**Kick-off: restaurant waiter robot**

Our catering-equipment dealers want a robot that brings dishes from kitchen to table in small restaurants. It should be a wheeled figure of a person that holds one tray in front of it, drives a fixed route, stops at a table, speaks, and goes home when the guest has taken the food. We plan 100 a year. It is a middle-priced product, so cost matters, but it has to look finished beside laid tables.

What it must do:

- Carry 10 kg on a flat area of at least 350 x 200 mm, clear of any controls. The surface is 750 to 950 mm above the floor and reaches at least 120 mm ahead of the base, so that seated guests can take a plate.
- Drive at 0.8 m/s or more, and stop within 0.5 m, fully loaded, when the emergency stop is pressed or power fails.
- Be no wider than 750 mm, and turn round inside a 1.2 m circle.
- Climb and hold on 1:12 access ramps.
- Stand 1.35 to 1.65 m tall, and turn its face at least 40 degrees to either side.
- Weigh no more than 65 kg empty, so that two people can lift it over a step.
- Run six hours on a charge at an average of 60 W. The system is 24 V, to suit the chargers our dealers stock.

What it must fit: dealers already lay 30 mm magnetic guide tape as a closed loop, with 13.56 MHz cards in the floor at each table.

Environment: indoors, smooth floors, sometimes wet. It is wiped down daily, and a glass spilled on the tray must not stop it.

Service: one technician changes the batteries on site without dismantling the body.

Processes and suppliers are open.

The designer's answer:

**What the tray asks of the base**

The load sits far forward. I put the tray's middle 300 mm ahead of the wheel axle and its nose at 500 mm, 158 mm beyond the bumper. The hard cases are braking with 10 kg on the tray, and a 1:12 ramp. I budget 50 kg for the robot; the parts add up to about 57 kg, so I use 67 kg laden. The ramp then pulls with 67 x 9.81 x 0.083 = 55 N.

**Turning inside 1.2 m**

Two driven wheels on one line under the body turn the robot on the spot, and four castors near the corners hold it level. The tray's nose sweeps a radius of about 510 mm, a circle of 1.02 m. With the driven wheels 180 mm further back there would be more room in front, but the nose would sweep about 690 mm, or 1.38 m, which is too much.

At the foot or crest of a ramp the floor under the axle departs by 8.8 mm from the line between the castors. Rigid wheels would lose their grip at the foot, so each wheel slides on two posts with 11 mm of travel each way.

**Keeping the rear castors down**

The front castors stand as far forward as the skirt allows. The two batteries stand behind the axle. About the front castors' contact line they give 12.6 kg x 9.81 x 0.347 m = 43 N m, while the payload takes away 98 N x 0.085 m = 8 N m. With the rest of the robot, about 63 N m should remain, and the rear castors should lift at about 2.1 m/s² of braking. Both are estimates to be tested.

A lithium pack of about 4 kg would cost some 29 N m of this. Lead-acid is cheaper, and here its weight is useful. Two 12 V, 22 Ah batteries hold 528 Wh against the 360 Wh needed.

**Wheel modules: drive, brake and spring**

Each 125 mm wheel has a 24 V gear motor giving 150 rpm, so 0.98 m/s. At 2 N m rated, the pair pushes with 2 x 2 / 0.0625 = 64 N; at the 5 N m peak, 160 N. The ramp with rolling drag needs about 68 N, slightly over the rating. The seconds that an access ramp lasts allow that, but climbs of many minutes are not for these motors.

Spring-applied brakes of 3 N m give 96 N at the tyres. That holds the ramp and stops 67 kg from full speed in 0.98² / (2 x 96/67) = 0.34 m. At 1.4 m/s² it stays below the lifting limit with the load at the tray's middle. At the front edge the load takes away 98 N x 0.265 m = 26 N m, and the limit falls to about 1.5 m/s²: too close for an estimate, so the centre of mass must be worked out before release.

Two springs of 41 N each and the module's own weight press a tyre down with about 116 N. The tyre stands 63 mm outside the posts. Two ball bushes on each post, 36 mm apart, take this moment and the drive torque with less than 200 N each, of 410 N rated. Two 6202 bearings carry the axle, so the gearhead carries no wheel load. Carrier and housing are machined 6061, the axle C45.

**Arms that don't move**

Guests take the food themselves, so the arms only hold. Motorised elbows would each have to hold 49 N x 0.272 m = 13 N m all day, with brakes, for no gain in service. Instead, a bent 25 x 2 mm steel tube runs inside each arm. The payload gives 49 N x 0.341 m = 17 N m at each shoulder, and about 23 N m with the tray and arms. That is 30 MPa in the tube. Two 6 mm dowels, 42 mm apart, carry it into the shoulder beam with about 540 N each.

Rods and rails in 6061 carry the tray on four rubber bobbins.

**A steel mast inside loose shells**

Load-bearing shells would save the mast, but the stacked shells may come out 5 mm high or low, and the tray would move with them. So four 25 x 2 mm tubes, welded to laser-cut plates, run from the upper deck to the shoulder beam, and the shells only cover.

The stacked shells, from skirt to torso, get their height from the knee plate alone. The skirt's screws float 4 mm up and down until they are tightened, the torso has 72 mm holes round 60 mm shoulder flanges, and the collar slides on the neck.

**Making a hundred bodies a year**

Injection tools for shells this size won't pay back. Large hollow shells are rotation-moulded PA6, 3 mm thick, then cut open or drilled, and painted. Open covers, the tray and its pan are thermoformed ABS, which asks for one clear pull direction. Small fitted pieces are sintered PA12 and need no tool. Frame parts are laser-cut, folded, sawn or turned from stock.

**Turning the face**

The head turns on two 6804 bearings round a fixed post, so the servo carries no weight. At about 2 kg and 0.1 m radius, reaching 60 degrees/s in 0.2 s takes about 0.1 N m plus cable drag; the servo gives 0.6 N m rated. It works over 45 degrees each way, and pins stop it at 48.

**Finding the way, and stopping**

The tape sensor and card reader look through an acetal plate at the front. Infrared and ultrasonic rangers look out of the tray, which leads the base, and four sensors watch the sides. The stop button and bumper each open both drive relays, which also sets the brakes, while the logic stays on.

Motors, brakes, wheels, castors, bearings, batteries, servo, sensors and switches are bought.

**Cables**

Motor leads stay in the base, with slack for the wheels' travel. One loom climbs the mast, with a slack turn at the neck. The tray's lead runs through the beam and left arm; its 10 mm plug passes 12 mm and larger openings.

**Assembly and service**

Chassis, decks and mast go together first, then skirt and base shell. The wheel modules swing in from below on four screws each. Legs, torso, neck and head follow, then arms and tray. The batteries go in last through the rear hatchway: the rear one lifts out, and the front one slides back and follows.

**Check against the brief**

- Payload 10 kg: met by calculation with its centre near the tray's middle. Pressed on a front corner, it puts up to 140 N on one bobbin. A soft one of this size, rated for 100 N, would be overloaded by 40%, so all four are of hard rubber, rated for 180 N; to be tested.
- Tray: met. The flat area takes 350 x 200 mm behind the buttons, at 840 mm, and the surface reaches 138 mm ahead of the bumper.
- Speed: met, 0.98 m/s on the level stretches that the cards release.
- Stop: 0.34 + 0.98 x 0.1 = 0.44 m on the level with relay time, met by calculation; to be tested on wet tiles, as it needs a grip of 96/232 = 0.41. With less, the speeds must come down. Down a 1:12 ramp, full speed would miss it: (96 - 55) / 67 = 0.61 m/s² takes 0.78 m. So the controller holds the robot to 0.5 m/s: with 0.1 s for relays and brakes, in which it gains 0.08 m/s, that takes 0.05 + 0.58² / (2 x 0.61) = 0.33 m, met by calculation and to be tested. Only the cards in the floor release full speed, each for the level stretch after it, which the wheel encoders measure, so that a missed card leaves the robot slow.
- Width: met, about 670 mm. Turning circle: met, 1.02 m.
- Ramp: holding met by calculation; climbing too, as 68 x 0.0625 / 2 = 2.13 N m is slightly more than rated torque but under half the peak, and a 9 m run between landings lasts 9 / 0.5 = 18 s. To be tested.
- Height: met, 1,500 mm. Face: met, 45 degrees.
- Mass: about 57 kg, under 65 but over my own budget; to be weighed.
- Six hours at 60 W: met on capacity; to be tested with aged batteries.
- 24 V: met. The dealers' chargers need this robot's keyed three-pole plug, whose third contact holds the drives off while charging, so a lead with this plug, not in the model yet, must come with each robot, for the dealer to fit to the charger. That the chargers suit isn't shown: dealers must say whether theirs stay under the 5 A fuse and work through a blocking diode. Tape and cards: both sensors are fitted, 25 mm above the floor; reading so close to a steel chassis is to be tested.
- Wiping and spills: to be tested. Only two sealed buttons pierce the tray's top, but the wheel bearings have no seals beyond their own lips. A spill can also run down the tray's sides, through the 2 to 6 mm gaps round the rods, into the pan and sensor pod: the gaps need soft seals, and the pod a drain.
- Battery change: met, through one hatch.
- Speaking and going home: voice module and speakers are fitted. Nothing senses an empty tray, so the guest must press a return button; the buyer must say if that will do.
- Volume: the processes suit 100 a year. Price: not costed; parts, tools and labour must be, with the scanner.

Two weak points remain. After the bumper touches, the robot still travels about 0.44 m, and the tray meets a wall before the bumper does, so the rangers must see an obstacle first. They only inform the controller, and a guest or child they miss would be struck, so the protection of people in its way is missed. It takes a safety-rated laser scanner in the front of the base, which must open both drive relays while the gap ahead of the tray's nose is still longer than the stop: at full speed 0.34 + 0.98 x 0.1 = 0.44 m, plus the travel in the scanner's own response time. Its place and its view through the shells, fields that still let the robot pass between tables, and the way its outputs switch the relays' 5 V coils have to be worked out; it will raise the price noticeably. The model below doesn't have this scanner, and the robot can't be released without it. And nothing senses behind the robot, so the controller never reverses it; the closed loop allows that.

design.py (build123d, millimetres) builds the pieces and their assembly, and ends with product, the parts list, where each made piece names the folder of its shop programs. Its other words: bodies: what moves as one, the first standing still; joins: how the copies of a body hold; joints: a tree, each at 0 in the pose drawn; flexible: thin and springy; stops: copies that meet at the end of a range; rolls: how it runs on the floor; springs: their two ends; cables: drawn only; order: each copy with the way it comes from, and how far; show: about six seconds of the product at work; along: threaded on before the wire is fixed; carries: the load of its use; yearly: how many are made in a year; spec: the ratings, loads, sizes and flows of such a product; drives: what moves each axis; tools: tool points with their payload. Part 1 of 4:

FILE: design.py
"""Restaurant waiter robot: two driven wheels, four castors, a turning head and a tray on two fixed arms."""
import math
from bisect import bisect
from functools import cache
from itertools import accumulate

from build123d import *


# ---------------------------------------------------------------- outer skin
WALL, INSIDE_R = 3, 2  # all shells, and their inside corners
BOND, TAPE = 0.15, 0.18  # elastic glue on primer under covers and inlays, and adhesive tape under flat plates
SEAM = 0.3  # between shells that only meet

# Upright bodies, one row a height: z, half width, front y, back y, fullness in front and behind, y of the widest line
BASE_ROWS = [(40, 319, -314, 310, 4.2, 4.5, -80), (70, 323, -315, 308, 4.2, 4.5, -80), (130, 328, -312, 282, 4, 4.3, -80),
             (180, 328, -307, 252, 3.8, 4, -80), (240, 322, -301, 208, 3.6, 3.7, -76), (280, 314, -295, 174, 3.3, 3.4, -68),
             (340, 293, -279, 122, 2.9, 3.1, -56), (405, 260, -246, 77, 2.6, 2.7, -50), (449, 227, -208, 58, 2.5, 2.4, -52),
             (480, 200, -180, 53, 2.6, 2.2, -58), (505, 182, -164, 54, 2.7, 2.1, -62)]
SKIRT_ROWS = [(9, 296, -292, 279, 4.2, 4.5, -80), (20, 315, -311, 303, 4.2, 4.5, -80), (36, 325, -320, 317, 4.2, 4.5, -80),
              *[(z, half + 7, front - 7, back + 8, *rest) for z, half, front, back, *rest in BASE_ROWS[1:6]]]
SHIN_ROWS = [(60, 327, -320, 60, 4.25, 3.4, -80), (130, 333, -317, 60, 4.05, 3.4, -80), (180, 334, -312, 60, 3.85, 3.4, -80),
             (240, 329, -306, 90, 3.6, 3.4, -76), (280, 322, -300, 100, 3.4, 3.4, -70), (340, 308, -283, 81, 3, 3.2, -64),
             (405, 281, -248, 62, 2.7, 2.9, -62), (449, 251, -210, 48, 2.5, 2.6, -62), (475, 222, -186, 40, 2.5, 2.4, -64),
             (490, 199, -174, 36, 2.6, 2.3, -66), (510, 150, -146, 10, 2.4, 2.2, -68)]
LEG_ROWS = [(476, 198, -187, 26, 3, 2.4, -64), (495, 206, -174, 40, 3.2, 2.5, -60), (525, 215, -163, 62, 3.3, 2.9, -52),
            (590, 230, -159, 112, 3.1, 3.8, -30), (650, 238, -157, 152, 2.9, 4.5, -5), (710, 241, -151, 174, 2.7, 4.7, 22),
            (755, 234, -135, 178, 2.5, 4.6, 46), (795, 214, -122, 174, 2.2, 4.3, 64), (825, 184, -112, 162, 2.1, 3.8, 68),
            (845, 150, -98, 142, 2.1, 3.2, 60), (860, 100, -70, 100, 2.1, 2.6, 40)]
WAIST_ROWS = [(800, 120, -108, 92, 2.3, 2.3, -6), (850, 130, -118, 98, 2.3, 2.3, -6), (895, 151, -134, 109, 2.3, 2.4, -6),
              (930, 168, -142, 119, 2.3, 2.5, -3), (975, 174, -144, 123, 2.3, 2.5, 0)]
TORSO_ROWS = [(840, 118, -130, 64, 2.3, 2.4, -20), (863, 141, -155, 86, 2.3, 2.4, -16), (895, 165, -170, 112, 2.3, 2.5, -8),
              (926, 184, -173, 132, 2.3, 2.6, 0), (976, 203, -166, 174, 2.3, 2.7, 16), (1033, 212, -147, 212, 2.3, 2.7, 34),
              (1074, 215, -124, 230, 2.4, 2.6, 44), (1115, 216, -92, 234, 2.5, 2.5, 52), (1153, 211, -53, 221, 2.6, 2.3, 62),
              (1179, 188, -14, 200, 2.6, 2.1, 72), (1194, 146, 16, 178, 2.4, 2, 84), (1204, 90, 46, 156, 2.2, 2, 96),
              (1208, 22, 92, 118, 2, 2, 105)]
HEAD_ROWS = [(1208, 10, -34, -14, 2, 2, -24), (1213, 34, -54, 18, 2, 2, -16), (1224, 58, -70, 58, 2, 2, -2),
             (1242, 88, -84, 96, 2, 2.1, 10), (1262, 110, -92, 118, 2, 2.1, 17), (1288, 123, -98, 135, 2, 2.1, 20),
             (1326, 132, -103, 148, 2, 2.1, 20), (1370, 133, -106, 152, 2, 2.1, 20), (1413, 121, -102, 144, 2.1, 2.1, 20),
             (1445, 102, -86, 129, 2.1, 2.1, 20), (1471, 75, -61, 105, 2.1, 2.1, 20), (1489, 47, -30, 74, 2, 2, 20),
             (1498, 21, -2, 44, 2, 2, 20), (1500, 6, 13, 27, 2, 2, 20)]
# The nose: z, half width, y of its ridge, y of its root
NOSE_ROWS = [(1252, 22, -84, -76), (1260, 25, -95, -79), (1268, 27, -107, -82), (1277, 27, -110, -84), (1288, 26, -109, -86),
             (1302, 24, -107, -89), (1320, 21, -105, -92), (1342, 18, -100, -94)]
NOSE_FLANK = [(0, 0), (0.3, 0.22), (0.62, 0.64), (1, 1)]  # from ridge to root, as shares of width and depth
# Left upper arm: z, inner x, outer x, front y, back y, fullness in front and behind, y of the widest line
UPPER_ARM_ROWS = [(808, 251, 263, 9, 23, 2, 2, 16), (816, 240, 274, -10, 36, 2.2, 2.2, 16), (840, 233, 281, -24, 51, 2.4, 2.4, 16),
                  (892, 228, 288, -38, 74, 2.6, 2.5, 19), (975, 219, 300, -44, 99, 2.7, 2.5, 28), (1060, 214, 306, -37, 104, 2.7, 2.5, 36),
                  (1113, 213, 299, -23, 99, 2.7, 2.5, 40), (1147, 217, 283, -1, 86, 2.6, 2.5, 43), (1161, 226, 266, 20, 70, 2.4, 2.4, 45),
                  (1165, 239, 251, 39, 53, 2, 2, 46)]
# Left forearm, lying: reach ahead of the wheels, inner x, outer x, low z, high z, fullness below and above, z of the widest line
FOREARM_ROWS = [(-13, 258, 270, 839, 851, 2, 2, 845), (-7, 241, 285, 821, 868, 2.1, 2.1, 844), (12, 227, 295, 804, 883, 2.3, 2.3, 842),
                (50, 215, 300, 788, 889, 2.4, 2.3, 836), (130, 205, 301, 770, 882, 2.4, 2.3, 822), (204, 203, 294, 764, 866, 2.4, 2.3, 810),
                (260, 206, 282, 763, 846, 2.4, 2.4, 801), (305, 216, 268, 765, 818, 2.2, 2.2, 790), (324, 227, 256, 774, 802, 2, 2, 788),
                (329, 236, 247, 783, 793, 2, 2, 788)]

# Skirt, base and their covers
SKIRT_Z, KNEE_Z = 15, 494
LEDGE = [(-340, 70), (-300, 73), (-260, 93), (-193, 138), (-120, 186), (-46, 234), (0, 256), (40, 261), (95, 250),
         (160, 224), (230, 192), (340, 150)]  # y, z of the joint between skirt and base
LEDGE_OPENING = [(0, -291), (140, -288), (245, -254), (294, -160), (298, -40), (284, 90), (250, 166), (170, 207), (0, 222)]
LEDGE_JIG_HOLES = [(x, y, z) for x in (-308, 308) for y, z in ((-160, 159), (-30, 243))]  # they line up skirt and base in the jigs
BASE_LIP = [(0, 233), (110, 231), (178, 217), (260, 174), (310, 100), (360, -20)]  # blunts the base shell's rear edge
FLOOR_OPENING, FLOOR_OPENING_Y = (584, 566, 125), -9
GROOVE_Z, GROOVE_FLOOR, GROOVE_DEEP, GROOVE_ENDS = 46, 4, 1.5, (-224, 198)
BUMPER_Z, BUMPER_H, BUMPER_DEEP = 50, 26, 20
BUMPER_LINE = [(0, -322), (110, -321), (170, -318), (216, -311)]
SOCKET_PAD, SOCKET_Z, SOCKET_X = (220, 64, 14), 112, 60
SHIN_PULL = (0.78, -0.42, 0.46)
SHIN_EDGES = [[(135, -316, 122), (146, -305, 220), (159, -281, 320), (163, -226, 410), (165, -173, 462), (167, -146, 484)],
              [(167, -146, 484), (194, -110, 487), (201, -70, 488), (197, -20, 481), (210, 5, 455), (257, 18, 395), (288, 15, 350),
               (307, 6, 312)],
              [(307, 6, 312), (324, -51, 269), (331, -119, 222), (329, -187, 176), (309, -249, 132), (273, -285, 112),
               (215, -307, 106), (148, -316, 104)],
              [(148, -316, 104), (137, -317, 110), (135, -316, 122)]]
SIDE_OPENING = [(-30, 318), (-30, 405), (-175, 405), (-225, 310), (-225, 185)]  # y, z; under each shin cover
# A shin cover hangs on three studs, and two thumb screws lock it from inside; without them it lifts a little and pulls off
SHIN_STUDS, SHIN_POSTS = [(175, -305, 150), (175, -295, 235), (314, -222, 168)], [(246, -60, 425), (238, -117, 425)]
SHIN_LIFT, SHIN_WAY = 5, (0.6, -0.8, 0)
STUD_HOLE, STUD_HEAD, STUD_NECK, COVER_FOOT, COVER_POST_D = 25, 14, 8, 22, 14
SHORT_STUD, LONG_STUD, COVER_POST_L = 2.25, 3.6, 16.1  # between base shell and cover
SIDE_SENSORS = [(-7, 278), (-195, 157)]  # y, z
KNEE_EDGE = [(0, 408), (40, 413), (77, 428), (118, 456), (159, 463)]  # x, z of the knee cover's lower edge
KNEE_NOTCH = [(0, 459), (24, 467), (42, 484), (46, KNEE_Z - SEAM)]
HATCH_Z, HATCH_TILT, HATCH_GAP = 290, 37, 1.2
HATCH_SIZE = (280, 244, 12)
HATCH_SCREWS = [(x, z) for z in (218, 367) for x in (-120, 120)]  # x, z
HATCH_OPENING = (232, 132, 12)  # the batteries lift straight out through it
VENTS, VENT_PITCH, VENT, VENT_Y = 6, 18, (170, 7), -25
# The baffle behind the vents is open only at its top, and drains through the lowest vent: along the hatch, and out of it
BAFFLE_SKIN = [(-80, 9), (-80, 2), (-55, -14), (44, -14), (44, 9)]
BAFFLE_HOLLOW, BAFFLE_SIDE = [(-78, 9), (-54, -12), (44, -12), (44, 9)], 6

# Leg column, waist and torso
OVAL = [(-84, 510), (-100, 540), (-99, 621), (-88, 692), (-58, 733), (-15, 761), (38, 777), (100, 779), (129, 758), (135, 724),
        (116, 682), (82, 631), (29, 566), (-36, 514)]  # y, z
OVAL_T, OVAL_PEGS = 2.3, [(-60, 560), (70, 730)]
PANEL_EDGE = [(45, 480), (49, 520), (60, 600), (72, 680), (90, 750), (108, 820)]  # x, z of the recess between the thighs
PANEL_SUNK, PANEL_GAP, COVER_T = 5, 1.2, 2.5
KNEE_OPENING, KNEE_OPENING_Y = (132, 152, 20), -50
KNEE_SCREWS = [(x, y) for x in (-82, 82) for y in (-45, -5)]
HIP_Z, HIP_TILT = 828, 8
HIP_PIN, HIP_PIN_X, HIP_PIN_HOLE = (4, 12), 111, 4.2  # two bonded pins place the waist band on the leg column
HEM_Z, HEM_TILT = 908, 18
WAIST_OPENING, WAIST_OPENING_Y = (200, 164, 56), -8
HEM_JIG_HOLES = [(x, y) for x in (-118, 118) for y in (-60, -35, -10, 15)]  # they hold the waist band on the router
HEM_SCREW_X, HEM_SCREW_Y, NUT_PLATE = 48, 96, (120, 18, 4)
COLLAR_HALF, COLLAR_Y, COLLAR_HALF_LONG, COLLAR_PEG_X = 152, 50, 104, 112
COLLAR_RIBS, COLLAR_RIB, COLLAR_RIB_ARC = (76, 98), (5, 1.2), 110  # radii about the neck; width and height; degrees
COLLAR_BLEND = (9, 4)  # width and height of the flare round the neck
# The collar rides on the torso and slides on the neck, and the shoulder holes are wide: the stacked shells may be 5 high or low
COLLAR_PLAY, COLLAR_SCREWS, SHOULDER_HOLE = 0.5, [(-45, 138), (45, 138)], 72
CHEST_OPENING, CHEST_OPENING_AT = (170, 142, 36), (0, 54, 1190)
SCREEN_Z, SCREEN_Y, SCREEN_OPENING = 1100, 206, (148, 94, 10)
SCREEN, SCREEN_GLASS, SCREEN_HOLES = (132, 78, 14), (105, 64), (122, 68)  # 4.3 inch touch screen
BEZEL_RIM, BEZEL_SCREWS = 12, [(x, SCREEN_Z + z) for x in (-56, 56) for z in (-53, 53)]
SWITCH_X, SWITCH_Z = 132, 1092  # stop button and power switch

# Head
NECK_Y, NECK_D, NECK_TOP = 64, 95, 1270
NECK_HOLE, CRADLE_BORE, CRADLE_FLANGE = 104, 99, 124  # the cradle's tube is the pilot in the head's neck hole
CROWN_EDGE = [(-130, 1419), (-94, 1430), (-35, 1449), (20, 1458), (80, 1457), (170, 1450)]  # y, z
CROWN_Y, CROWN_OPENING = 20, 160
EYE_X, EYE_Z, EYE_W, EYE_H, EYE_HOLE, PUPIL_D = 64, 1349, 78, 64, 58, 28
EAR_AT, EAR_TILT, EAR_W, EAR_H, EAR_HOLE = (135, 8, 1322), 9, 72, 86, 64
EAR_DISC, EAR_DEEP = (38, 50, 2), 9
MOUTH_Z, MOUTH_W, MOUTH_H, MIC_Y = 1236, 41, 5, -62
CROWN_MAGNET, CROWN_MAGNET_YS, CAP_MAGNET, MAGNET_T = 10, (-72, 110), 15, 3  # disc magnets of crown and shoulder caps

# Arms and tray
SHOULDER_Y, SHOULDER_Z, CAP_W, CAP_H, CAP_HOLE = 41, 1101, 88, 96, 73
UPPER_ARM_FLAT, FOREARM_FLAT = 220, 216
TRAY_TOP, TRAY_RIM, TRIM_T, PAN_Z, TRAY_EDGE_R = 840, 790, 5, 771, 6
TRAY_AT_RIM = (214, -499, 600, -130)  # half width, front y, x - y of the clipped corner, back y
TRAY_AT_TOP = (209, -486, 576, -137)
STRIPS = [[(178, -122), (178, -342), (81, -450), (20, -465)], [(140, -138), (140, -328), (60, -417), (20, -427)],
          [(102, -149), (102, -313), (39, -383), (20, -388)], [(64, -158), (64, -298), (20, -347)]]
STRIP_W, STRIP_T = 6, 1.5
BUTTON_X, BUTTON_Y = 138, -410
WINDOW_X, WINDOW_Z, WINDOW_T = 160, 817, 1.5
WINDOW_OUTLINE = [(-27, -15), (51, -15), (53, 15), (-58, 15)]
NOSE_PLATE_OUTLINE, NOSE_PLATE_T, NOSE_PLATE_BEVEL = [(-78, -15), (78, -15), (55, 16), (-55, 16)], 8, 2.5
POD, POD_Y, POD_TAPER = (194, 98, 35), -346, 10
POD_SCREWS = [(x, POD_Y + y) for x in (-72, 72) for y in (-24, 24)]
SONAR_X, SONAR_Z, SONAR_BOARD, SONAR_CAN, SONAR_PITCH, SONAR_DEEP = 40, 754, (45, 20), (16, 12), 26, 18

# ---------------------------------------------------------------- chassis
CHASSIS_Z, CHASSIS_T = 25, 5
CHASSIS_TOP = CHASSIS_Z + CHASSIS_T
# Left half, with notches for the card reader and for a wheel module, which drops out downward
CHASSIS_OUTLINE = [(52, -208), (52, -272), (232, -272), (232, -186), (204, -130), (204, -80), (165, -80), (165, -45), (90, -45), (90, 45),
                   (165, 45), (165, 80), (210, 80), (266, 126), (266, 218)]
CHASSIS_WINDOWS = [((184, 32, 8), -153), ((110, 50, 20), -84), ((146, 100, 20), 140)]  # for the tape sensor, and air for motors and batteries
SENSOR_PLATE_OUTLINE, SENSOR_PLATE_T = [(58, -262), (58, -198), (92, -176), (92, -130), (76, -114)], 8  # left half
SENSOR_PLATE_SCREWS = [(s * x, y) for s in (-1, 1) for x, y in ((46, -190), (66, -124))]
CASTORS = [(145, -238), (185, 182)]  # the front pair stands as far under the tray as the skirt allows
CASTOR_H, CASTOR_D, CASTOR_TRAIL, CASTOR_HOLES = 70, 50, 23, 48
BRIDGE_T, BRIDGE_R, BRIDGE_W, BRIDGE_FOOT, BRIDGE_STAY = 4, 5, 64, (71, 20), 37
BRIDGE_LINE = [(-80, 2), (-53, 2), (-53, 42), (53, 42), (53, 2), (80, 2)]  # middle of the sheet
BRIDGE_TOP = CASTOR_H + BRIDGE_T
STAY_T, STAY_R, STAY_W, STAY_SLOT, STAY_WASHER = 3, 3, 18, (-88, 22), (12, 5.3, 1.5)
STAY_LINE, STAY_Z = [(-104, 1.5), (-1.5, 1.5), (-1.5, -39)], BRIDGE_TOP + 1
STAY_FLOAT = 4  # up and down: the skirt's screws are tightened when the base shell lies on the knee plate
STAY_ANCHORS = [(224, -196), (CASTORS[1][0] + BRIDGE_STAY, CASTORS[1][1])]  # on a spacer in front, on the castor bridge behind
STAY_SPACER = (15, 5.3, STAY_Z - CHASSIS_TOP)
BATTERY, TERMINAL_X, TERMINAL_D, TERMINAL_SUNK = (181, 77, 167), 76, 14, 12
TAPE_PAD = (60, 12, 3)  # foam all round and between the batteries takes up 2 mm on each of their sizes
HOLDER_T, HOLDER_R, HOLDER_Y, HOLDER_LIP, HOLDER_WINDOW = 2, 2, 132, 18, (130, 100, 20)
HOLDER_INSIDE = (BATTERY[0] + 2 * TAPE_PAD[2], 2 * BATTERY[1] + 3 * TAPE_PAD[2])
HOLDER_SIDE, HOLDER_TAB, HOLDER_TAB_Y, HOLDER_EAR = 170, 60, 42, 18  # long lips, end lips, and the flat ears between these
BATTERY_YS = [HOLDER_Y + s * (BATTERY[1] + TAPE_PAD[2]) / 2 for s in (-1, 1)]
BATTERY_Z = CHASSIS_TOP + HOLDER_T
STRAP, STRAP_ROD_X, STRAP_ROD_L = (226, 44, 8), 104, 200
STRAP_Z = BATTERY_Z + BATTERY[2] + TAPE_PAD[2]
PILLAR_L, PILLAR_AF, PILLAR_STUD = 120, 13, 16
PILLARS = [(x, y) for x in (-112, 112) for y in (-140, 60)]
MIDDLE_Z, MIDDLE_T, UPPER_T = CHASSIS_TOP + PILLAR_L, 4, 6
MIDDLE_TOP = MIDDLE_Z + MIDDLE_T
UPPER_Z = MIDDLE_TOP + PILLAR_L
UPPER_TOP = UPPER_Z + UPPER_T
MIDDLE_OUTLINE = [(80, -216), (132, -160), (132, 72), (99, 72), (99, 42)]  # left half
MAIN_BOARD, MAIN_BOARD_AT, DRIVER_BOARD, DRIVER_AT = (124, 92), (0, -160), (72, 58), [(58, -72), (-58, -72)]
BOARD_T, BOARD_MARGIN, BOARD_LIFT = 1.6, 4.5, 8
BOARD_Z = MIDDLE_TOP + BOARD_LIFT
MAIN_SOCKETS = {"12 V": (-46, 38), "right driver": (-30, 39), "coil": (-14.5, 39), "stop": (-3, 39), "left driver": (12.5, 39), "voice": (36, 39),
                "tape": (-43, -39), "card": (-27, -39), "bumper": (-14, -39), "tray": (6, -39), "side sensors": (34, -39), "charger": (24, 24),
                "right encoder": (-55, 22), "radio": (-55, 1), "screen": (-55, -20), "left encoder": (55, 22), "5 V": (54, 5), "head": (55, -18)}
DRIVER_SOCKETS = {"supply": (0, 22), "motor": (0, -1), "control": (0, -23.5)}
UNITS = {"Tape sensor": (150, 24, 17, (0, CHASSIS_WINDOWS[0][1], CHASSIS_Z)), "Card reader": (70, 44, 12, (0, -236, CHASSIS_Z)),
         "Converter 12 V": (48, 42, 20, (-82, 17, MIDDLE_TOP)), "Converter 5 V": (48, 42, 20, (82, 17, MIDDLE_TOP)),
         **{f"Drive relay-{k}": (52, 34, 27, (x, -24, MIDDLE_TOP)) for k, x in ((1, -39), (2, 39))},
         "Charge diode": (28, 22, 12, (-105, -24, MIDDLE_TOP)), "Precharge resistor": (28, 15, 14, (105, -24, MIDDLE_TOP)),
         "Fuse block": (44, 24, 24, (0, 22, MIDDLE_TOP)),
         "Radio module": (44, 32, 12, (-52, -126, UPPER_TOP)), "Voice module": (44, 32, 16, (52, -126, UPPER_TOP))}
UNIT_EAR, UNIT_EAR_T, UNIT_SOCKET = 6, 3, 4
SPLITTER, SPLITTER_LOOM = (66, 36), (0, 11)
SPLITTER_SOCKETS = [(x, y) for x in (-15, 0, 15) for y in (0, -11)]  # two for each pair of the loom's signals
HEAD_SPLITTER_AT, TRAY_SPLITTER_AT, CLINCH_STANDOFF = (-8, -44), (0, -300), (4.2, 3, 8)

# ---------------------------------------------------------------- wheel drive
WHEEL_D, WHEEL_W, TRACK, WHEEL_RPM = 125, 32, 500, 150
AXLE_Z = WHEEL_D / 2
GEAR_SQUARE, GEAR_PCD, GEAR_OFFSET, GEAR_BOSS, GEAR_SHAFT = 80, 94, 15, 34, 10  # 80 mm frame gearhead (4GN)
MOTOR_Z = AXLE_Z + GEAR_OFFSET
MOTOR_SKIN = [(19, -165), (20, -164), (20, -149), (28, -149), (28, -124), (30, -124), (33, -121), (33, -50)]  # encoder, brake and can
CARRIER_X, CARRIER_T, CARRIER_LOW, CARRIER_EAR, CARRIER_TOP = 173, 28, -24.5, 45.5, 56  # heights from the axle
CARRIER_HALF, CARRIER_NECK, CARRIER_R = 76, 42, 7
HOUSING_X, SPIGOT_D = CARRIER_X + CARRIER_T, 42
BUSH_D, BUSH_L, BUSH_SUNK, BUSH_ROOF, ROOF_HOLE = 21, 30, 1, 3, 13  # LM12UU ball bushes in H7 seats; stops and spring bear on the carrier
MOTOR_SCREWS = [(a * GEAR_PCD / 8 ** 0.5, GEAR_OFFSET + b * GEAR_PCD / 8 ** 0.5) for a in (-1, 1) for b in (-1, 1)]
HOUSING_SCREWS = [(27 * math.cos(math.radians(a)), 27 * math.sin(math.radians(a))) for a in (30, 150, 210, 330)]
BEARING_XS, AXLE_X, HUB_END = (211, 228), 177, 267
DRIVE_KEY, WHEEL_KEY = (25, 4), (20, 5, 76)  # DIN 6885 keys: length, width and place
DRIVE_SLOT = (DRIVE_KEY[1] + 0.06, 28)  # D10, so that the gearhead slides in
DRIVE_PLATE, DRIVE_PLATE_X, POST_SOCKET = (40, 216, 8), 180, 4  # the posts stand in H7 sockets of the drive plate
DRIVE_PLATE_Z, DRIVE_PLATE_SCREWS = CHASSIS_Z - DRIVE_PLATE[2], [(DRIVE_PLATE_X + x, y) for x in (-12, 12) for y in (-94, 94)]
POST_X, POST_Y, POST_D, POST_L, POST_FLATS = CARRIER_X + CARRIER_T / 2, 62, 12, 143, (10, 8)
POST_THREAD, AXLE_THREAD, CARRIER_THREAD, TAP_RUNOUT = 14, 12, 10, 3
KEYWAY_FLOOR, SPIGOT_DEEP = 4.5, 19
DROOP, BUMP = 11, 11  # at the foot and the crest of a 1:12 ramp the wheels move 8.8
SPRING_WIRE, SPRING_D, SPRING_COILS, SPRING_FREE, SPRING_FITTED = 2, 26, 12, 98, 56
STOP_RING, END_WASHER = (26, 12.2, 2), (25, 6.4, 3)

# ---------------------------------------------------------------- mast, arm frame and neck
TUBE_D, TUBE_WALL = 25, 2
MAST_Y = -27
UPRIGHTS = [(x, MAST_Y + y) for x in (-42, 42) for y in (-35, 35)]
FOOT_SCREWS = [(x, MAST_Y + y) for x in (-68, 68) for y in (-52, 52)]
PLATE_T, THICK_PLATE_T, MAST_HEAD_T = 5, 6, 8
LOOM_HOLE, DECK_HOLE, BEAM_HOLE = 50, 22, 25
LOOM_BORE, DECK_BORE, BEAM_BORE, GROMMET_LIP, GROMMET_T = 42, 16, 19, 3, 2
DECK_HOLES = [(-112, -66), (112, -66)]
# Cables in the mast: diameter, and place from its middle
MAST_CABLES = {"to switch": (2.4, 8, 16), "from switch": (2.4, 13, 13), "stop": (3.5, -12, 13), "screen": (4, -14, 0), "head": (6, 0, -10),
               "tray": (4.5, 13, -6)}
BEAM, BEAM_HALF, BEAM_SCREW_X, BEAM_CABLE_X = (40, 20, 2), 212, 40, 92
BEAM_SCREWS = [(-BEAM_SCREW_X, SHOULDER_Y), (BEAM_SCREW_X, SHOULDER_Y)]
# The sleeves are welded into the beam's top and dressed flush, so that its whole section carries the arms' moment into them
BEAM_SLEEVE, NECK_WASHER = (13, 8.4, BEAM[1] - BEAM[2]), (12, 6.4, 1.6)
BEAM_LOW, BEAM_TOP = SHOULDER_Z - BEAM[1] / 2, SHOULDER_Z + BEAM[1] / 2
UPRIGHT_L = BEAM_LOW - MAST_HEAD_T - UPPER_TOP - PLATE_T
FLANGE_D, SHOULDER_SCREW, SADDLE_SPIGOT = 60, 20, 54
SHOULDER_PIN, SHOULDER_PIN_AT = (6, 16), 15  # two dowels carry the arm's moment; the welding jig holds both flanges by their holes
PIN_PRESS = 0.02  # the H7 holes that hold the m6 dowels and stop pins are reamed so much under size
SADDLE_PIN_HOLE = 6.1  # takes up the scatter of the dowels' pitch; the arm's weight keeps them on one flank
SHOULDER_RING = (53, 2.5)  # an O-ring presses the upper arm's wall against the saddle
SADDLE_X = BEAM_HALF + THICK_PLATE_T
ARM_X, ARM_Z, ARM_LEAN, ARM_BEND_R, ARM_OVER, ARM_TIP_Y = 256, 801.5, 13, 75, 32, -272
CAP_MAGNET_X = ARM_X + TUBE_D / 2 + 0.1  # the magnet is set against the arm tube while its glue is wet
ARM_SLEEVE = (12, 6.4, TUBE_D)  # welded in, so that the screws don't crush the tube
SADDLE_FLOOR, SADDLE_SLOT = ARM_X - TUBE_D / 2 - SADDLE_X, TUBE_D + 0.2
ELBOW_Y = SHOULDER_Y - (SHOULDER_Z - ARM_Z) * math.tan(math.radians(ARM_LEAN))
ELBOW_SLOT, ELBOW_SLOT_W = [(-38, 892), (0, 808)], 30  # y, z of the slot's floor
ROD_D, ROD_HALF, ROD_FLAT_X, ROD_FLAT, ROD_YS = 20, 266, 150, 6, (-158, -258)
ROD_Z = ARM_Z + TUBE_D / 2 + ROD_FLAT
RAIL, RAIL_X, RAIL_ENDS, BOBBIN_YS, BOBBIN = (20, 12), 165, (-378, -146), (-190, -365), (15, 20)
RAIL_TOP = ROD_Z - ROD_FLAT
TRAY_PLATE_Z, TRAY_PLATE_T = RAIL_TOP + BOBBIN[1], 3
BOBBINS = [(x, y) for x in (RAIL_X, -RAIL_X) for y in BOBBIN_YS]
PAN_POSTS = [(-125, -195), (125, -195), (-80, -440), (80, -440)]
TRAY_CABLE, ELBOW_CABLE_Z, SADDLE_PORT, NECK_LOOM_R = (-208, 820), 856, 15, 39
PLUG_HOLE, TRAY_SOCKET = 16, (10, 12, 10)  # holes that the tray lead's round plug passes; its socket's thread, and length inside and outside
NECK_PLATE_TOP = BEAM_TOP + THICK_PLATE_T
NECK_POSTS = [(-36, NECK_Y + 12), (36, NECK_Y + 12)]
NECK_FLOOR, NECK_POST_SCREW = NECK_PLATE_TOP + 60, 8
HUB_Z, HUB_L, HUB_FLANGE, HUB_CIRCLE = 1266, 30, (14, 24), 25.5
CRADLE_Z, CRADLE_T = HUB_Z + HUB_FLANGE[1], 4
SERVO_PLATE_Z, SERVO_PLATE_T = CRADLE_Z + CRADLE_T + 20, 3
SERVO_MID, SERVO_EAR_T, HORN_SLOT = -10.1, 2.5, (8.5, 3.5)
SERVO_SCREWS = [(SERVO_MID + x, y) for x in (-24.75, 24.75) for y in (-5, 5)]  # standard servo case
PAN_RANGE, PAN_STOP = 45, 48  # the controller's range, and where the stop pins meet
PIN_D, PIN_L, STOP_CIRCLE, CROSS_PIN_Z, CROSS_PIN_DEEP, CROSS_PIN_TURN = 6, 35, 24, 1259, 19, 225
HUB_SCREWS = [(a * HUB_CIRCLE / 2 ** 0.5, b * HUB_CIRCLE / 2 ** 0.5) for a in (-1, 1) for b in (-1, 1)]
STOP_TURNS = [math.radians(CROSS_PIN_TURN) + s * (math.radians(PAN_STOP) + math.asin(PIN_D / STOP_CIRCLE)) for s in (-1, 1)]
STOP_PINS = [(STOP_CIRCLE * math.cos(a), STOP_CIRCLE * math.sin(a)) for a in STOP_TURNS]

# Turned pieces: radius and height of the outside, and of the bore where it is bored
HOUSING_SEAT, HUB_SEAT, POST_SEAT = 34.98 / 2, 31.99 / 2, 19.98 / 2  # bearing seats: N6, M6, and g6 that the inner rings slide on
POST_SKIN = [(5.5, 0), (6, 0.5), (6, POST_L - 0.5), (5.5, POST_L)]
SPRING_CAP_BORE, SPRING_CAP_L = (12.2, SPRING_FITTED - BUMP), 50
SPRING_CAP_SKIN = [(9.5, 0), (10.25, 0.75), (10.25, SPRING_CAP_BORE[1]), (14, SPRING_CAP_BORE[1]), (14, SPRING_CAP_L - 0.5), (13.5, SPRING_CAP_L)]
AXLE_SKIN, AXLE_SOCKET = [(10, 0), (10.5, 0.5), (10.5, 34), (7.5, 34), (7.5, 88.5), (7, 89)], 30
STUD_SKIN = [(3, 0), (3, 2.5), (4, 2.5), (4, PILLAR_STUD - 1), (3, PILLAR_STUD)]
SPACER_SKIN, SPACER_BORE = [(10, 0), (10, 6)], 15.2
HOUSING_SKIN = [(20.5, -6), (20.98, -5.5), (20.98, 0), (32, 0), (32, 6), (22, 6), (22, 37.5), (21.5, 38)]
HOUSING_BORE = [(18, -6), (HOUSING_SEAT, -5.5), (HOUSING_SEAT, 21), (15, 21), (15, 27), (HOUSING_SEAT, 27), (HOUSING_SEAT, 37.5), (18, 38)]
SADDLE_SKIN, SADDLE_BORE = [(26.3, 0), (26.8, 0.5), (26.8, 5), (30, 5), (30, 41.5), (29.5, 42)], 24
NECK_POST_SKIN = [(13.5, 0), (14, 0.5), (14, 148), (11.5, 148), (11.5, 149), (POST_SEAT, 149), (POST_SEAT, 188.5), (9.5, 189)]
CIRCLIP_GROOVE = (19, 1.3, 179)  # DIN 471, 20 mm: diameter, width, place
HUB_SKIN = [(19.5, 0), (20, 0.5), (20, HUB_FLANGE[0]), (30, HUB_FLANGE[0]), (30, HUB_FLANGE[1]), (20, HUB_FLANGE[1]), (20, 29.5), (19.5, HUB_L)]
HUB_BORE = [(16.5, 0), (HUB_SEAT, 0.5), (HUB_SEAT, 7), (14.5, 7), (14.5, 23), (HUB_SEAT, 23), (HUB_SEAT, 29.5), (16.5, HUB_L)]
NECK_SPACER = (23, 20.1, 16)  # between the inner rings
LENS_D, LENS_RIM, LENS_H = PUPIL_D - 0.2, 3, 7
CLEAR = {3: 3.4, 4: 4.5, 5: 5.5, 6: 6.6, 8: 9}  # ISO 273 clearance holes
INSERT, COVER_INSERT = (4, 3, 4), (6, 5, 8)  # heat-set inserts M3 and M5
RUBBER_GRIP = 0.97  # boots and caps are so much smaller than what they grip
PITCH = {3: 0.5, 4: 0.7, 5: 0.8, 6: 1, 8: 1.25}

# ---------------------------------------------------------------- datum planes
UP, DOWN = (0, 0, 1), (0, 0, -1)
ON_FLOOR = (Align.CENTER, Align.CENTER, Align.MIN)
HANGING = (Align.CENTER, Align.CENTER, Align.MAX)
FLIP = Rot(180, 0, 0)
HIP = Plane(Location((0, 0, HIP_Z), (HIP_TILT, 0, 0)))
HEM = Plane(Location((0, 0, HEM_Z), (HEM_TILT, 0, 0)))
PANEL_TOP = Plane(Location((0, -120, 800), (-60, 0, 0)))
SHIN = Plane((0, 0, 0), x_dir=(-SHIN_PULL[1], SHIN_PULL[0], 0), z_dir=SHIN_PULL)
HATCH = Plane(Pos(0, 166, HATCH_Z) * Rot(HATCH_TILT - 90, 0, 180))
EAR = Plane(Pos(EAR_AT) * Rot(0, EAR_TILT, 0) * Plane.YZ.location)
BACK = Plane((0, SCREEN_Y, SCREEN_Z), x_dir=(-1, 0, 0), z_dir=(0, 1, 0))
HEAD_SPLITTER = Plane(Vector(HEAD_SPLITTER_AT) + (0, NECK_Y, SERVO_PLATE_Z + CLINCH_STANDOFF[2]), x_dir=(1, 0, 0), z_dir=UP)
TRAY_SPLITTER = Plane((*TRAY_SPLITTER_AT, TRAY_PLATE_Z + TRAY_PLATE_T - CLINCH_STANDOFF[2]), x_dir=(-1, 0, 0), z_dir=DOWN)
MOUTH = Plane((0, MIC_Y, MOUTH_Z), x_dir=(1, 0, 0), z_dir=(0, -1, 0))


# ---------------------------------------------------------------- lofting
def even(rows, count):
    """Rows at even steps on fair curves through the given ones."""
    steps = [math.hypot(b[0] - a[0], max(abs(v - u) for u, v in zip(a[1:5], b[1:5]))) for a, b in zip(rows, rows[1:])]
    rates = [[(v - u) / h for u, v in zip(a, b)] for a, b, h in zip(rows, rows[1:], steps)]
    inner = [[(p * k + q * h) / (h + k) for p, q in zip(a, b)] for a, b, h, k in zip(rates, rates[1:], steps, steps[1:])]
    slopes, run, out = [rates[0], *inner, rates[-1]], [0, *accumulate(steps)], []
    for i in range(count):
        s = run[-1] * i / (count - 1)
        k = min(bisect(run, s), len(steps)) - 1
        t, h = (s - run[k]) / steps[k], steps[k]
        out.append([(1 + 2 * t) * (1 - t) ** 2 * a + t * (1 - t) ** 2 * h * p + t * t * (3 - 2 * t) * b + t * t * (t - 1) * h * q
                    for a, b, p, q in zip(rows[k], rows[k + 1], slopes[k], slopes[k + 1])])
    return out


def section(z, x0, x1, y0, y1, front, back, mid, count):
    """Evenly spaced points round one section: two half superellipses that meet at the widest line."""
    points = []
    for depth, power, way in ((y1 - mid, back, 1), (y0 - mid, front, -1)):
        turns = [math.pi * (1 - math.cos(math.pi * k / 200)) / 2 for k in range(201)]
        fine = [((x0 + x1) / 2 + way * (x1 - x0) / 2 * math.copysign(abs(math.cos(t)) ** (2 / power), math.cos(t)),
                 mid + depth * abs(math.sin(t)) ** (2 / power)) for t in turns]
        run = [0, *accumulate(math.dist(a, b) for a, b in zip(fine, fine[1:]))]
        for k in range(count):
            i = bisect(run, run[-1] * k / count) - 1
            f = (run[-1] * k / count - run[i]) / (run[i + 1] - run[i])
            points.append(Vector(*(a + (b - a) * f for a, b in zip(fine[i], fine[i + 1])), z))
    return points


def body(rows, inset, levels, count):
    """A smooth solid through the rows; inset moves its skin inward along the normal."""
    rows = [r if len(r) == 8 else (r[0], -r[1], *r[1:]) for r in rows]
    rings, wires = [section(*r, count) for r in even(rows, levels)], []
    for i, ring in enumerate(rings):
        below, above, points = rings[max(i - 1, 0)], rings[min(i + 1, levels - 1)], []
        for k, p in enumerate(ring):
            normal = (ring[(k + 1) % len(ring)] - ring[k - 1]).cross(above[k] - below[k]).normalized()
            points.append(p - normal * inset)
        if i in (0, levels - 1):
            level = sum(p.Z for p in points) / len(points)
            points = [Vector(p.X, p.Y, level) for p in points]
        halves = ((points[:count + 1], 1), (points[count:] + points[:1], -1))
        wires.append(Wire([Edge.make_spline(half, [Vector(0, way * (half[1] - half[0]).length, 0), Vector(0, -way * (half[1] - half[0]).length, 0)],
                                            parameters=list(range(count + 1)), scale=False) for half, way in halves]))
    return Solid.make_loft(wires)


@cache
def skirt_body(inset):
    return body(SKIRT_ROWS, inset, 22, 18)


@cache
def base_body(inset):
    return body(BASE_ROWS, inset, 18, 18)


@cache
def shin_body(inset):
    return body(SHIN_ROWS, inset, 22, 18)


@cache
def leg_body(inset):
    return body(LEG_ROWS, inset, 20, 18)


@cache
def torso_body(inset):
    return body(TORSO_ROWS, inset, 26, 14)


@cache
def head_body(inset):
    return body(HEAD_ROWS, inset, 26, 10)


@cache
def upper_arm_body(inset):
    return body(UPPER_ARM_ROWS, inset, 40, 10)


@cache
def forearm_body(inset):
    return Plane.XZ * body(FOREARM_ROWS, inset, 40, 8)


# ---------------------------------------------------------------- shared features
def both_sides(half):
    """The whole of a row of points that is symmetric about x = 0."""
    return [(-x, y) for x, y in reversed(half) if x] + list(half)


def beside(curve, by):
    """Points of the curve that runs at that distance to the left of the given one."""
    edge = Edge.make_spline([Vector(p) for p in curve])
    points = [edge @ (k / 24) + Vector(UP).cross(edge % (k / 24)) * by for k in range(25)]
    return [(p.X, p.Y) for p in points] if by else curve


def prism(plane, curves, reach, both=False):
    """An extrusion bounded by fair curves, whose ends are joined by straight lines."""
    with BuildPart() as solid:
        with BuildSketch(plane):
            with BuildLine():
                for curve, following in zip(curves, curves[1:] + curves[:1]):
                    if len(curve) > 1:
                        Spline(*curve)
                    if curve[-1] != following[0]:
                        Line(curve[-1], following[0])
            make_face()
        extrude(amount=reach, dir=plane.z_dir, both=both)
    return solid.part


def over(curve, lift):
    """All that lies above a curve of the side view."""
    curve = beside(curve, lift)
    return prism(Plane.YZ, [curve, [(curve[-1][0], 1600)], [(curve[0][0], 1600)]], 400, both=True)


def rounded(plane, size, y=0):
    """A rectangle of that width, length and corner radius on the plane."""
    with BuildSketch(plane) as outline:
        with Locations((0, y)):
            RectangleRounded(*size)
    return outline.sketch


def spot(solid, start, way):
    """The plane that touches the solid where a line from start first meets it; its z points out."""
    point, normal = min(((p, n) for face in solid.faces() for p, n in face.find_intersection_points(Axis(start, way))),
                        key=lambda found: (found[0] - Vector(start)).length)
    normal = normal if normal.dot(Vector(way)) < 0 else -normal
    return Plane(point, x_dir=Vector(UP).cross(normal) if abs(normal.Z) < 0.9999 else None, z_dir=normal)


def other_side(plane):
    return Plane((-plane.origin.X, plane.origin.Y, plane.origin.Z), x_dir=(plane.x_dir.X, -plane.x_dir.Y, -plane.x_dir.Z),
                 z_dir=(-plane.z_dir.X, plane.z_dir.Y, plane.z_dir.Z))


def sharp_edges(solid):
    """The edges at which two faces meet at an angle."""
    normals = {}
    for face in solid.faces():
        for edge in face.edges():
            normals.setdefault(edge, []).append(face.normal_at(edge @ 0.5))
    return [edge for edge, found in normals.items() if found[0].get_angle(found[-1]) > 30]


def hole(at, along, d, depth, **more):
    """A drilled hole; tap=True if d is a thread, countersink for the diameter of a 90 degree seat."""
    return dict(at=tuple(at), along=tuple(along), d=d, depth=depth, **more)


def wall_hole(plane, d, depth=7):
    return hole(plane.origin + plane.z_dir, -plane.z_dir, d, depth + 1)


def taps(points, d, thickness):
    return [hole((x, y, thickness), DOWN, d, thickness, tap=True) for x, y in points]


def drill(holes):
    """Cuts the holes out of the part that is being built."""
    tools = []
    for h in holes:
        plane = Plane(h["at"], z_dir=h["along"])
        tools.append(Solid.make_cylinder(h["d"] / 2, h["depth"], plane))
        if "countersink" in h:
            tools.append(Solid.make_cone(h["countersink"] / 2, h["d"] / 2 - 0.2, (h["countersink"] - h["d"]) / 2 + 0.2, plane))
    add(tools, mode=Mode.SUBTRACT)


def circles(points, d):
    """Cuts round holes out of the sketch that is being built."""
    with Locations(*points):
        Circle(d / 2, mode=Mode.SUBTRACT)


def turned(skin, bore=None):
    with BuildPart() as solid:
        with BuildSketch(Plane.XZ):
            Polygon(*skin, *reversed(bore or [(0, skin[0][1]), (0, skin[-1][1])]), align=None)
        revolve(axis=Axis.Z)
    return solid.part


def folded(line, thickness, radius, width):
    """Bent sheet along a middle line in the XZ plane."""
    with BuildPart() as sheet:
        with BuildSketch(Plane.XZ):
            with BuildLine():
                FilletPolyline(*line, radius=radius + thickness / 2)
            trace(line_width=thickness)
        extrude(amount=width / 2, both=True)
    return sheet.part


def spigot(hole_d, length):
    """A ring that centres a cover in a round opening."""
    return ring(hole_d - 2 * SEAM, hole_d - 2 * (SEAM + COVER_T), length)


def magnet_boss(d, length):
    """A boss with a pocket; the face of its magnet is z = 0."""
    r = d / 2 + 0.1
    return turned([(r + COVER_T, 1), (r + COVER_T, length)], [(r, 1), (r, MAGNET_T + 1), (0, MAGNET_T + 1), (0, length)])


# ---------------------------------------------------------------- skirt and base
@cache
def skirt_seats():
    """The screw seats at the ends of both grooves, each square to the stay behind it."""
    seats = []
    for anchor, groove_y in zip(STAY_ANCHORS, GROOVE_ENDS):
        point = spot(skirt_body(0), (400, groove_y, GROOVE_Z), (-1, 0, 0)).origin
        out = (point - Vector(*anchor, GROOVE_Z)).normalized()
        seats.append(Plane(point - out * 3, x_dir=Vector(UP).cross(out), z_dir=out))
    return seats + [other_side(seat) for seat in seats]


@cache
def socket_seat():
    return spot(skirt_body(0), (0, 400, SOCKET_Z), (0, -1, 0)).offset(2)


@cache
def groove_stations():
    front, back = GROOVE_ENDS
    return [spot(skirt_body(0), (400, front + (back - front) * k / 12, GROOVE_Z), (-1, 0, 0)) for k in range(13)]


@cache
def skirt_form(inset):
    with BuildPart() as groove:
        half, floor = GROOVE_FLOOR / 2 + 0.4 * inset, -GROOVE_DEEP - inset
        for station in groove_stations():
            with BuildSketch(Plane(station.origin, x_dir=station.y_dir, z_dir=station.x_dir)):
                Polygon((-half, floor), (half, floor), (half + 4, floor + 4), (-half - 4, floor + 4), align=None)
        loft()
    with BuildPart() as form:
        add(skirt_body(inset))
        add(over(LEDGE, -inset), mode=Mode.SUBTRACT)
        split(bisect_by=Plane.XY.offset(SKIRT_Z + inset))
        if inset:  # the melt fills the corner under the ledge
            add(over(LEDGE, -inset - 1.5) - skirt_body(inset + 0.7), mode=Mode.SUBTRACT)
        add([groove.part, groove.part.mirror(Plane.YZ)], mode=Mode.SUBTRACT)
        with Locations(*[seat.offset(-inset) for seat in skirt_seats()]):
            Cone(5.5 + inset / 2, 11.5 + inset / 2, 8, align=ON_FLOOR, mode=Mode.SUBTRACT)
        loft([rounded(socket_seat().offset(-inset - deep), [v + k * (deep - 0.4 * inset) for v, k in zip(SOCKET_PAD, (2, 2, 1))])
              for deep in (0, 12)])
    return form.part


def ledge_opening():
    with BuildSketch() as outline:
        with BuildLine():
            Spline(*LEDGE_OPENING, *[(-x, y) for x, y in LEDGE_OPENING[-2:0:-1]], periodic=True)
        make_face()
    return outline.sketch


def floor_opening():
    return rounded(Plane.XY, FLOOR_OPENING, FLOOR_OPENING_Y)


def jig_holes():
    return [hole((x, y, z - 10), UP, CLEAR[5], 20) for x, y, z in LEDGE_JIG_HOLES]


def socket_places():
    return [Plane(socket_seat() * Pos(x, 0, 0)) for x in (-SOCKET_X, SOCKET_X)]


def skirt_holes():
    return [*[wall_hole(seat, CLEAR[5]) for seat in skirt_seats()], *[wall_hole(place, 19.5) for place in socket_places()],
            hole((0, -330, BUMPER_Z), (0, 1, 0), 8, 16), *jig_holes()]


def make_skirt():
    with BuildPart() as skirt:
        add(skirt_form(0))
        add(skirt_form(WALL), mode=Mode.SUBTRACT)
        extrude(floor_opening(), amount=SKIRT_Z + 10, mode=Mode.SUBTRACT)
        extrude(Pos(0, 0, 60) * ledge_opening(), amount=300, dir=UP, mode=Mode.SUBTRACT)
        drill(skirt_holes())
    return skirt.part


def make_socket_plate():
    with BuildPart() as plate:
        with BuildSketch():
            RectangleRounded(*SOCKET_PAD)
            circles([(-SOCKET_X, 0), (SOCKET_X, 0)], 19.5)
        extrude(amount=WINDOW_T)
    return plate.part


@cache
def base_form(inset):
    with BuildPart() as form:
        add(base_body(inset))
        add(over(LEDGE, inset + BOND), mode=Mode.INTERSECT)
        add(prism(Plane.XY, [beside(both_sides(BASE_LIP), -inset), [(400, 400)], [(-400, 400)]], 400), mode=Mode.SUBTRACT)
        split(bisect_by=Plane.XY.offset(KNEE_Z - inset), keep=Keep.BOTTOM)
        if inset:
            fillet(sharp_edges(form.part), INSIDE_R)
    return form.part


@cache
def hatch_seats():
    return [spot(base_body(0), (x, 400, z), (0, -1, 0)) for x, z in HATCH_SCREWS]


@cache
def side_sensor_seats():
    seats = [spot(base_body(0), (400, y, z), (-1, 0, 0)) for y, z in SIDE_SENSORS]
    return seats + [other_side(seat) for seat in seats]


def shin_seats(points):
    """Where the left cover's studs or posts meet the base shell, then the right one's."""
    seats = [spot(base_body(0), Vector(p) + SHIN.z_dir * 50, -SHIN.z_dir) for p in points]
    return seats + [other_side(seat) for seat in seats]


def knee_opening():
    return rounded(Plane.XY.offset(KNEE_Z), KNEE_OPENING, KNEE_OPENING_Y)


def hatch_opening():
    return rounded(Plane.XZ.offset(-300), HATCH_OPENING, HATCH_Z)


def side_opening():
    with BuildSketch(Plane.YZ) as outline:
        Polygon(*SIDE_OPENING, align=None)
        fillet(outline.vertices(), 20)
    return outline.sketch


def base_holes():
    return [*[hole((x, y, KNEE_Z), DOWN, CLEAR[6], 6) for x, y in KNEE_SCREWS], *[wall_hole(seat, 7) for seat in hatch_seats()],
            *[wall_hole(seat, 10.2, 5) for seat in side_sensor_seats()], *jig_holes()]


def shin_holes():
    """Each stud lies in the bottom of its hole."""
    return [*[wall_hole(Plane(seat * Pos(0, (STUD_HOLE - STUD_NECK) / 2, 0)), STUD_HOLE) for seat in shin_seats(SHIN_STUDS)],
            *[wall_hole(seat, CLEAR[6]) for seat in shin_seats(SHIN_POSTS)]]


def make_base_shell():
    with BuildPart() as underside:
        extrude(ledge_opening(), amount=300, dir=UP)
        add(over(LEDGE, 2 * WALL), mode=Mode.SUBTRACT)
    with BuildPart() as shell:
        add(base_form(0))
        add(base_form(WALL), mode=Mode.SUBTRACT)
        add(underside.part, mode=Mode.SUBTRACT)
        extrude(hatch_opening(), amount=220, mode=Mode.SUBTRACT)
        extrude(side_opening(), amount=400, both=True, mode=Mode.SUBTRACT)
        extrude(knee_opening(), amount=2 * WALL, both=True, mode=Mode.SUBTRACT)
        drill(base_holes() + shin_holes())
    return shell.part


def shin_outline():
    curves = [[tuple(SHIN.to_local_coords(Vector(p)))[:2] for p in edge] for edge in SHIN_EDGES]
    return prism(Plane.XY.offset(270), curves, 1).faces().sort_by(Axis.Z)[0]


@cache
def make_left_shin_cover():
    """Built with the pull of its forming tool along z."""
    with BuildPart() as cover:
        extrude(shin_outline(), amount=300, dir=UP)
        add(SHIN.to_local_coords(shin_body(0)), mode=Mode.INTERSECT)
        add(SHIN.to_local_coords(shin_body(WALL)), mode=Mode.SUBTRACT)
    return cover.solids().sort_by(SortBy.VOLUME)[-1]


def make_right_shin_cover():
    return mirror(make_left_shin_cover(), Plane.YZ)


def cover_foot(height):
    """The domed face that is bonded into a shin cover."""
    return [(COVER_FOOT / 2, height - 1), (COVER_FOOT / 8, height)]


def make_cover_stud(height):
    """The cone under its head draws the cover in."""
    head, neck = STUD_HEAD / 2, STUD_NECK / 2
    return turned([(head - 1, -WALL - 2.8), (head, -WALL - 2), (head, -WALL - 1.4), (neck, -WALL - 0.1), (neck, 0), (COVER_FOOT / 2, 0),
                   *cover_foot(height)])


def make_cover_post():
    with BuildPart() as post:
        add(turned([(COVER_POST_D / 2, 0), (COVER_POST_D / 2, COVER_POST_L - 7), (COVER_FOOT / 2, COVER_POST_L - 3), *cover_foot(COVER_POST_L)]))
        drill([hole((0, 0, 0), UP, COVER_INSERT[0], COVER_INSERT[2] + 2)])
    return post.part


def make_knee_cover():
    low, notch = both_sides(KNEE_EDGE), both_sides(KNEE_NOTCH)[::-1]
    with BuildPart() as cover:
        add(prism(Plane.XZ.offset(100), [low, [(low[-1][0], notch[0][1])], notch, [(low[0][0], notch[0][1])]], 200))
        add(base_body(-BOND - WALL), mode=Mode.INTERSECT)
        add(base_body(-BOND), mode=Mode.SUBTRACT)
    return cover.part

def hatch_outline():
    with BuildSketch() as outline:
        RectangleRounded(*HATCH_SIZE)
        with Locations((0, VENT_Y)), GridLocations(0, VENT_PITCH, 1, VENTS):
            SlotOverall(*VENT, mode=Mode.SUBTRACT)
    return outline.sketch


def hatch_holes():
    return [wall_hole(Plane(HATCH.location.inverse() * seat.offset(HATCH_GAP + WALL).location), CLEAR[6]) for seat in hatch_seats()]


def make_hatch():
    """Built with the pull of its forming tool along z."""
    with BuildPart() as hatch:
        extrude(hatch_outline(), amount=40, both=True)
        add(HATCH.to_local_coords(base_body(-HATCH_GAP - WALL)), mode=Mode.INTERSECT)
        add(HATCH.to_local_coords(base_body(-HATCH_GAP)), mode=Mode.SUBTRACT)
        drill(hatch_holes())
    return hatch.part


def make_vent_baffle():
    half = VENT[0] / 2 + WALL
    with BuildPart() as baffle:
        for outline, reach, mode in ((BAFFLE_SKIN, half + BAFFLE_SIDE, Mode.ADD), (BAFFLE_HOLLOW, half, Mode.SUBTRACT)):
            with BuildSketch(Plane.YZ):
                Polygon(*outline, align=None)
            extrude(amount=reach, both=True, mode=mode)
        add(HATCH.to_local_coords(base_body(BOND - HATCH_GAP)), mode=Mode.INTERSECT)
    return baffle.part


# ---------------------------------------------------------------- leg column, waist and torso
@cache
def leg_form(inset):
    with BuildPart() as recess:
        for z, x in even([(z, x) for x, z in PANEL_EDGE], 9):
            y, half = spot(leg_body(PANEL_SUNK), (x, -400, z), (0, 1, 0)).origin.Y, x + 1.4 * inset
            with BuildSketch(Plane.XY.offset(z)):
                Polygon(*both_sides([(half + 40, y - 40), (half - 10, y + 10)]), align=None)
        loft()
        split(bisect_by=PANEL_TOP.offset(inset), keep=Keep.BOTTOM)
        add(leg_body(inset + PANEL_SUNK), mode=Mode.SUBTRACT)
    with BuildPart() as form:
        add(leg_body(inset))
        split(bisect_by=Plane.XY.offset(KNEE_Z + inset))
        split(bisect_by=HIP.offset(-inset), keep=Keep.BOTTOM)
        add(recess.part, mode=Mode.SUBTRACT)
    return form.part


def waist_opening():
    return rounded(Plane.XY.offset(790), WAIST_OPENING, WAIST_OPENING_Y)


@cache
def oval_pegs():
    return [spot(leg_body(0), (400, y, z), (-1, 0, 0)).origin for y, z in OVAL_PEGS]


def hip_pins():
    return [HIP.from_local_coords((x, WAIST_OPENING_Y, 0)) for x in (HIP_PIN_X, -HIP_PIN_X)]


def leg_holes():
    return [*[hole((x, y, KNEE_Z), UP, CLEAR[6], 6) for x, y in KNEE_SCREWS], *[hole(p + UP, DOWN, HIP_PIN_HOLE, 7) for p in hip_pins()],
            *[hole((s * (p.X + 2), p.Y, p.Z), (-s, 0, 0), CLEAR[5], 9) for s in (1, -1) for p in oval_pegs()]]


def make_leg_column():
    with BuildPart() as column:
        add(leg_form(0))
        add(leg_form(WALL), mode=Mode.SUBTRACT)
        extrude(knee_opening(), amount=2 * WALL, both=True, mode=Mode.SUBTRACT)
        extrude(waist_opening(), amount=100, mode=Mode.SUBTRACT)
        drill(leg_holes())
    return column.part


def make_front_panel():
    edge = beside(PANEL_EDGE, PANEL_GAP)
    with BuildPart() as panel:
        add(prism(Plane.XZ.offset(60), [edge, [(-x, z) for x, z in reversed(edge)]], 200))
        split(bisect_by=Plane.XY.offset(KNEE_Z + SEAM))
        split(bisect_by=PANEL_TOP.offset(-PANEL_GAP), keep=Keep.BOTTOM)
        add(leg_body(PANEL_SUNK - BOND - COVER_T), mode=Mode.INTERSECT)
        add(leg_body(PANEL_SUNK - BOND), mode=Mode.SUBTRACT)
    return panel.part


@cache
def make_left_thigh_oval():
    with BuildPart() as oval:
        with BuildSketch(Plane.YZ.offset(120)):
            with BuildLine():
                Spline(*OVAL, periodic=True)
            make_face()
        extrude(amount=150, dir=(1, 0, 0))
        add(leg_body(-BOND - OVAL_T), mode=Mode.INTERSECT)
        add(leg_body(-BOND), mode=Mode.SUBTRACT)
        r = CLEAR[5] / 2 - BOND
        with Locations(*[Plane(p, z_dir=(1, 0, 0)) for p in oval_pegs()]):
            add(turned([(r - 0.5, -WALL - 0.5), (r, -WALL), (r, BOND + OVAL_T / 2)]))
    return oval.part


def make_right_thigh_oval():
    return mirror(make_left_thigh_oval(), Plane.YZ)


@cache
def waist_form(inset):
    with BuildPart() as form:
        add(body(WAIST_ROWS, inset, 8, 12))
        split(bisect_by=HIP.offset(inset))
        split(bisect_by=HEM.offset(-inset), keep=Keep.BOTTOM)
        if inset:
            fillet(sharp_edges(form.part), INSIDE_R / 2)
    return form.part


def hip_opening():
    return rounded(Plane((0, WAIST_OPENING_Y, HIP_Z), x_dir=HEM.x_dir, z_dir=HEM.z_dir), WAIST_OPENING)


def hem_opening():
    return rounded(Plane((0, WAIST_OPENING_Y, HEM_Z), x_dir=HIP.x_dir, z_dir=HIP.z_dir), WAIST_OPENING)


def hem_places():
    return [HEM * Pos(x, HEM_SCREW_Y, 0) for x in (-HEM_SCREW_X, HEM_SCREW_X)]


def waist_holes():
    return [*[wall_hole(Plane(place), CLEAR[5]) for place in hem_places() + [HEM * Pos(x, y, 0) for x, y in HEM_JIG_HOLES]],
            *[hole(p + DOWN, UP, CLEAR[HIP_PIN[0]], 7) for p in hip_pins()]]


def make_waist_band():
    with BuildPart() as band:
        add(waist_form(0))
        add(waist_form(WALL), mode=Mode.SUBTRACT)
        for opening in (hem_opening(), hip_opening()):
            extrude(opening, amount=30, both=True, mode=Mode.SUBTRACT)
        drill(waist_holes())
    return band.part


def nut_plate_holes():
    return taps([(-HEM_SCREW_X, 0), (HEM_SCREW_X, 0)], 5, PLATE_T)


def make_nut_plate():
    with BuildPart() as plate:
        extrude(rounded(Plane.XY, NUT_PLATE), amount=PLATE_T)
        drill(nut_plate_holes())
    return plate.part


@cache
def switch_seats():
    """Flats on the back for the stop button (right) and the power switch (left)."""
    seat = spot(torso_body(0), (SWITCH_X, 400, SWITCH_Z), (0, -1, 0)).offset(-2.5)
    return [other_side(seat), seat]


@cache
def torso_form(inset):
    with BuildPart() as form:
        add(torso_body(inset))
        split(bisect_by=HEM.offset(inset))
        with Locations(*[seat.offset(-inset) for seat in switch_seats()]):
            Cylinder(60, 20, align=ON_FLOOR, mode=Mode.SUBTRACT)
    return form.part


@cache
def bezel_seats():
    return [spot(torso_body(0), (x, 400, z), (0, -1, 0)) for x, z in BEZEL_SCREWS]


@cache
def collar_seats():
    return [spot(torso_body(0), (x, y, 1600), DOWN) for x, y in COLLAR_SCREWS]


def chest_opening():
    return rounded(Plane(CHEST_OPENING_AT, x_dir=HEM.x_dir, z_dir=HEM.z_dir), CHEST_OPENING)


def torso_holes():
    return [*[wall_hole(Plane(place * FLIP), CLEAR[5]) for place in hem_places()],
            *[wall_hole(seat, d) for seat, d in zip(switch_seats(), (22.5, 19.5))],
            *[wall_hole(seat, INSERT[0]) for seat in bezel_seats() + collar_seats()],
            *[hole((s * 218, SHOULDER_Y, SHOULDER_Z), (-s, 0, 0), SHOULDER_HOLE, 22) for s in (1, -1)],
            *[hole((s * COLLAR_PEG_X, NECK_Y, 1202), DOWN, 7, 14) for s in (1, -1)]]


def make_torso():
    with BuildPart() as torso:
        add(torso_form(0))
        add(torso_form(WALL), mode=Mode.SUBTRACT)
        extrude(waist_opening(), amount=170, mode=Mode.SUBTRACT)
        extrude(chest_opening(), amount=40, both=True, mode=Mode.SUBTRACT)
        extrude(rounded(BACK.offset(-10), SCREEN_OPENING), amount=50, mode=Mode.SUBTRACT)
        drill(torso_holes())
    return torso.part
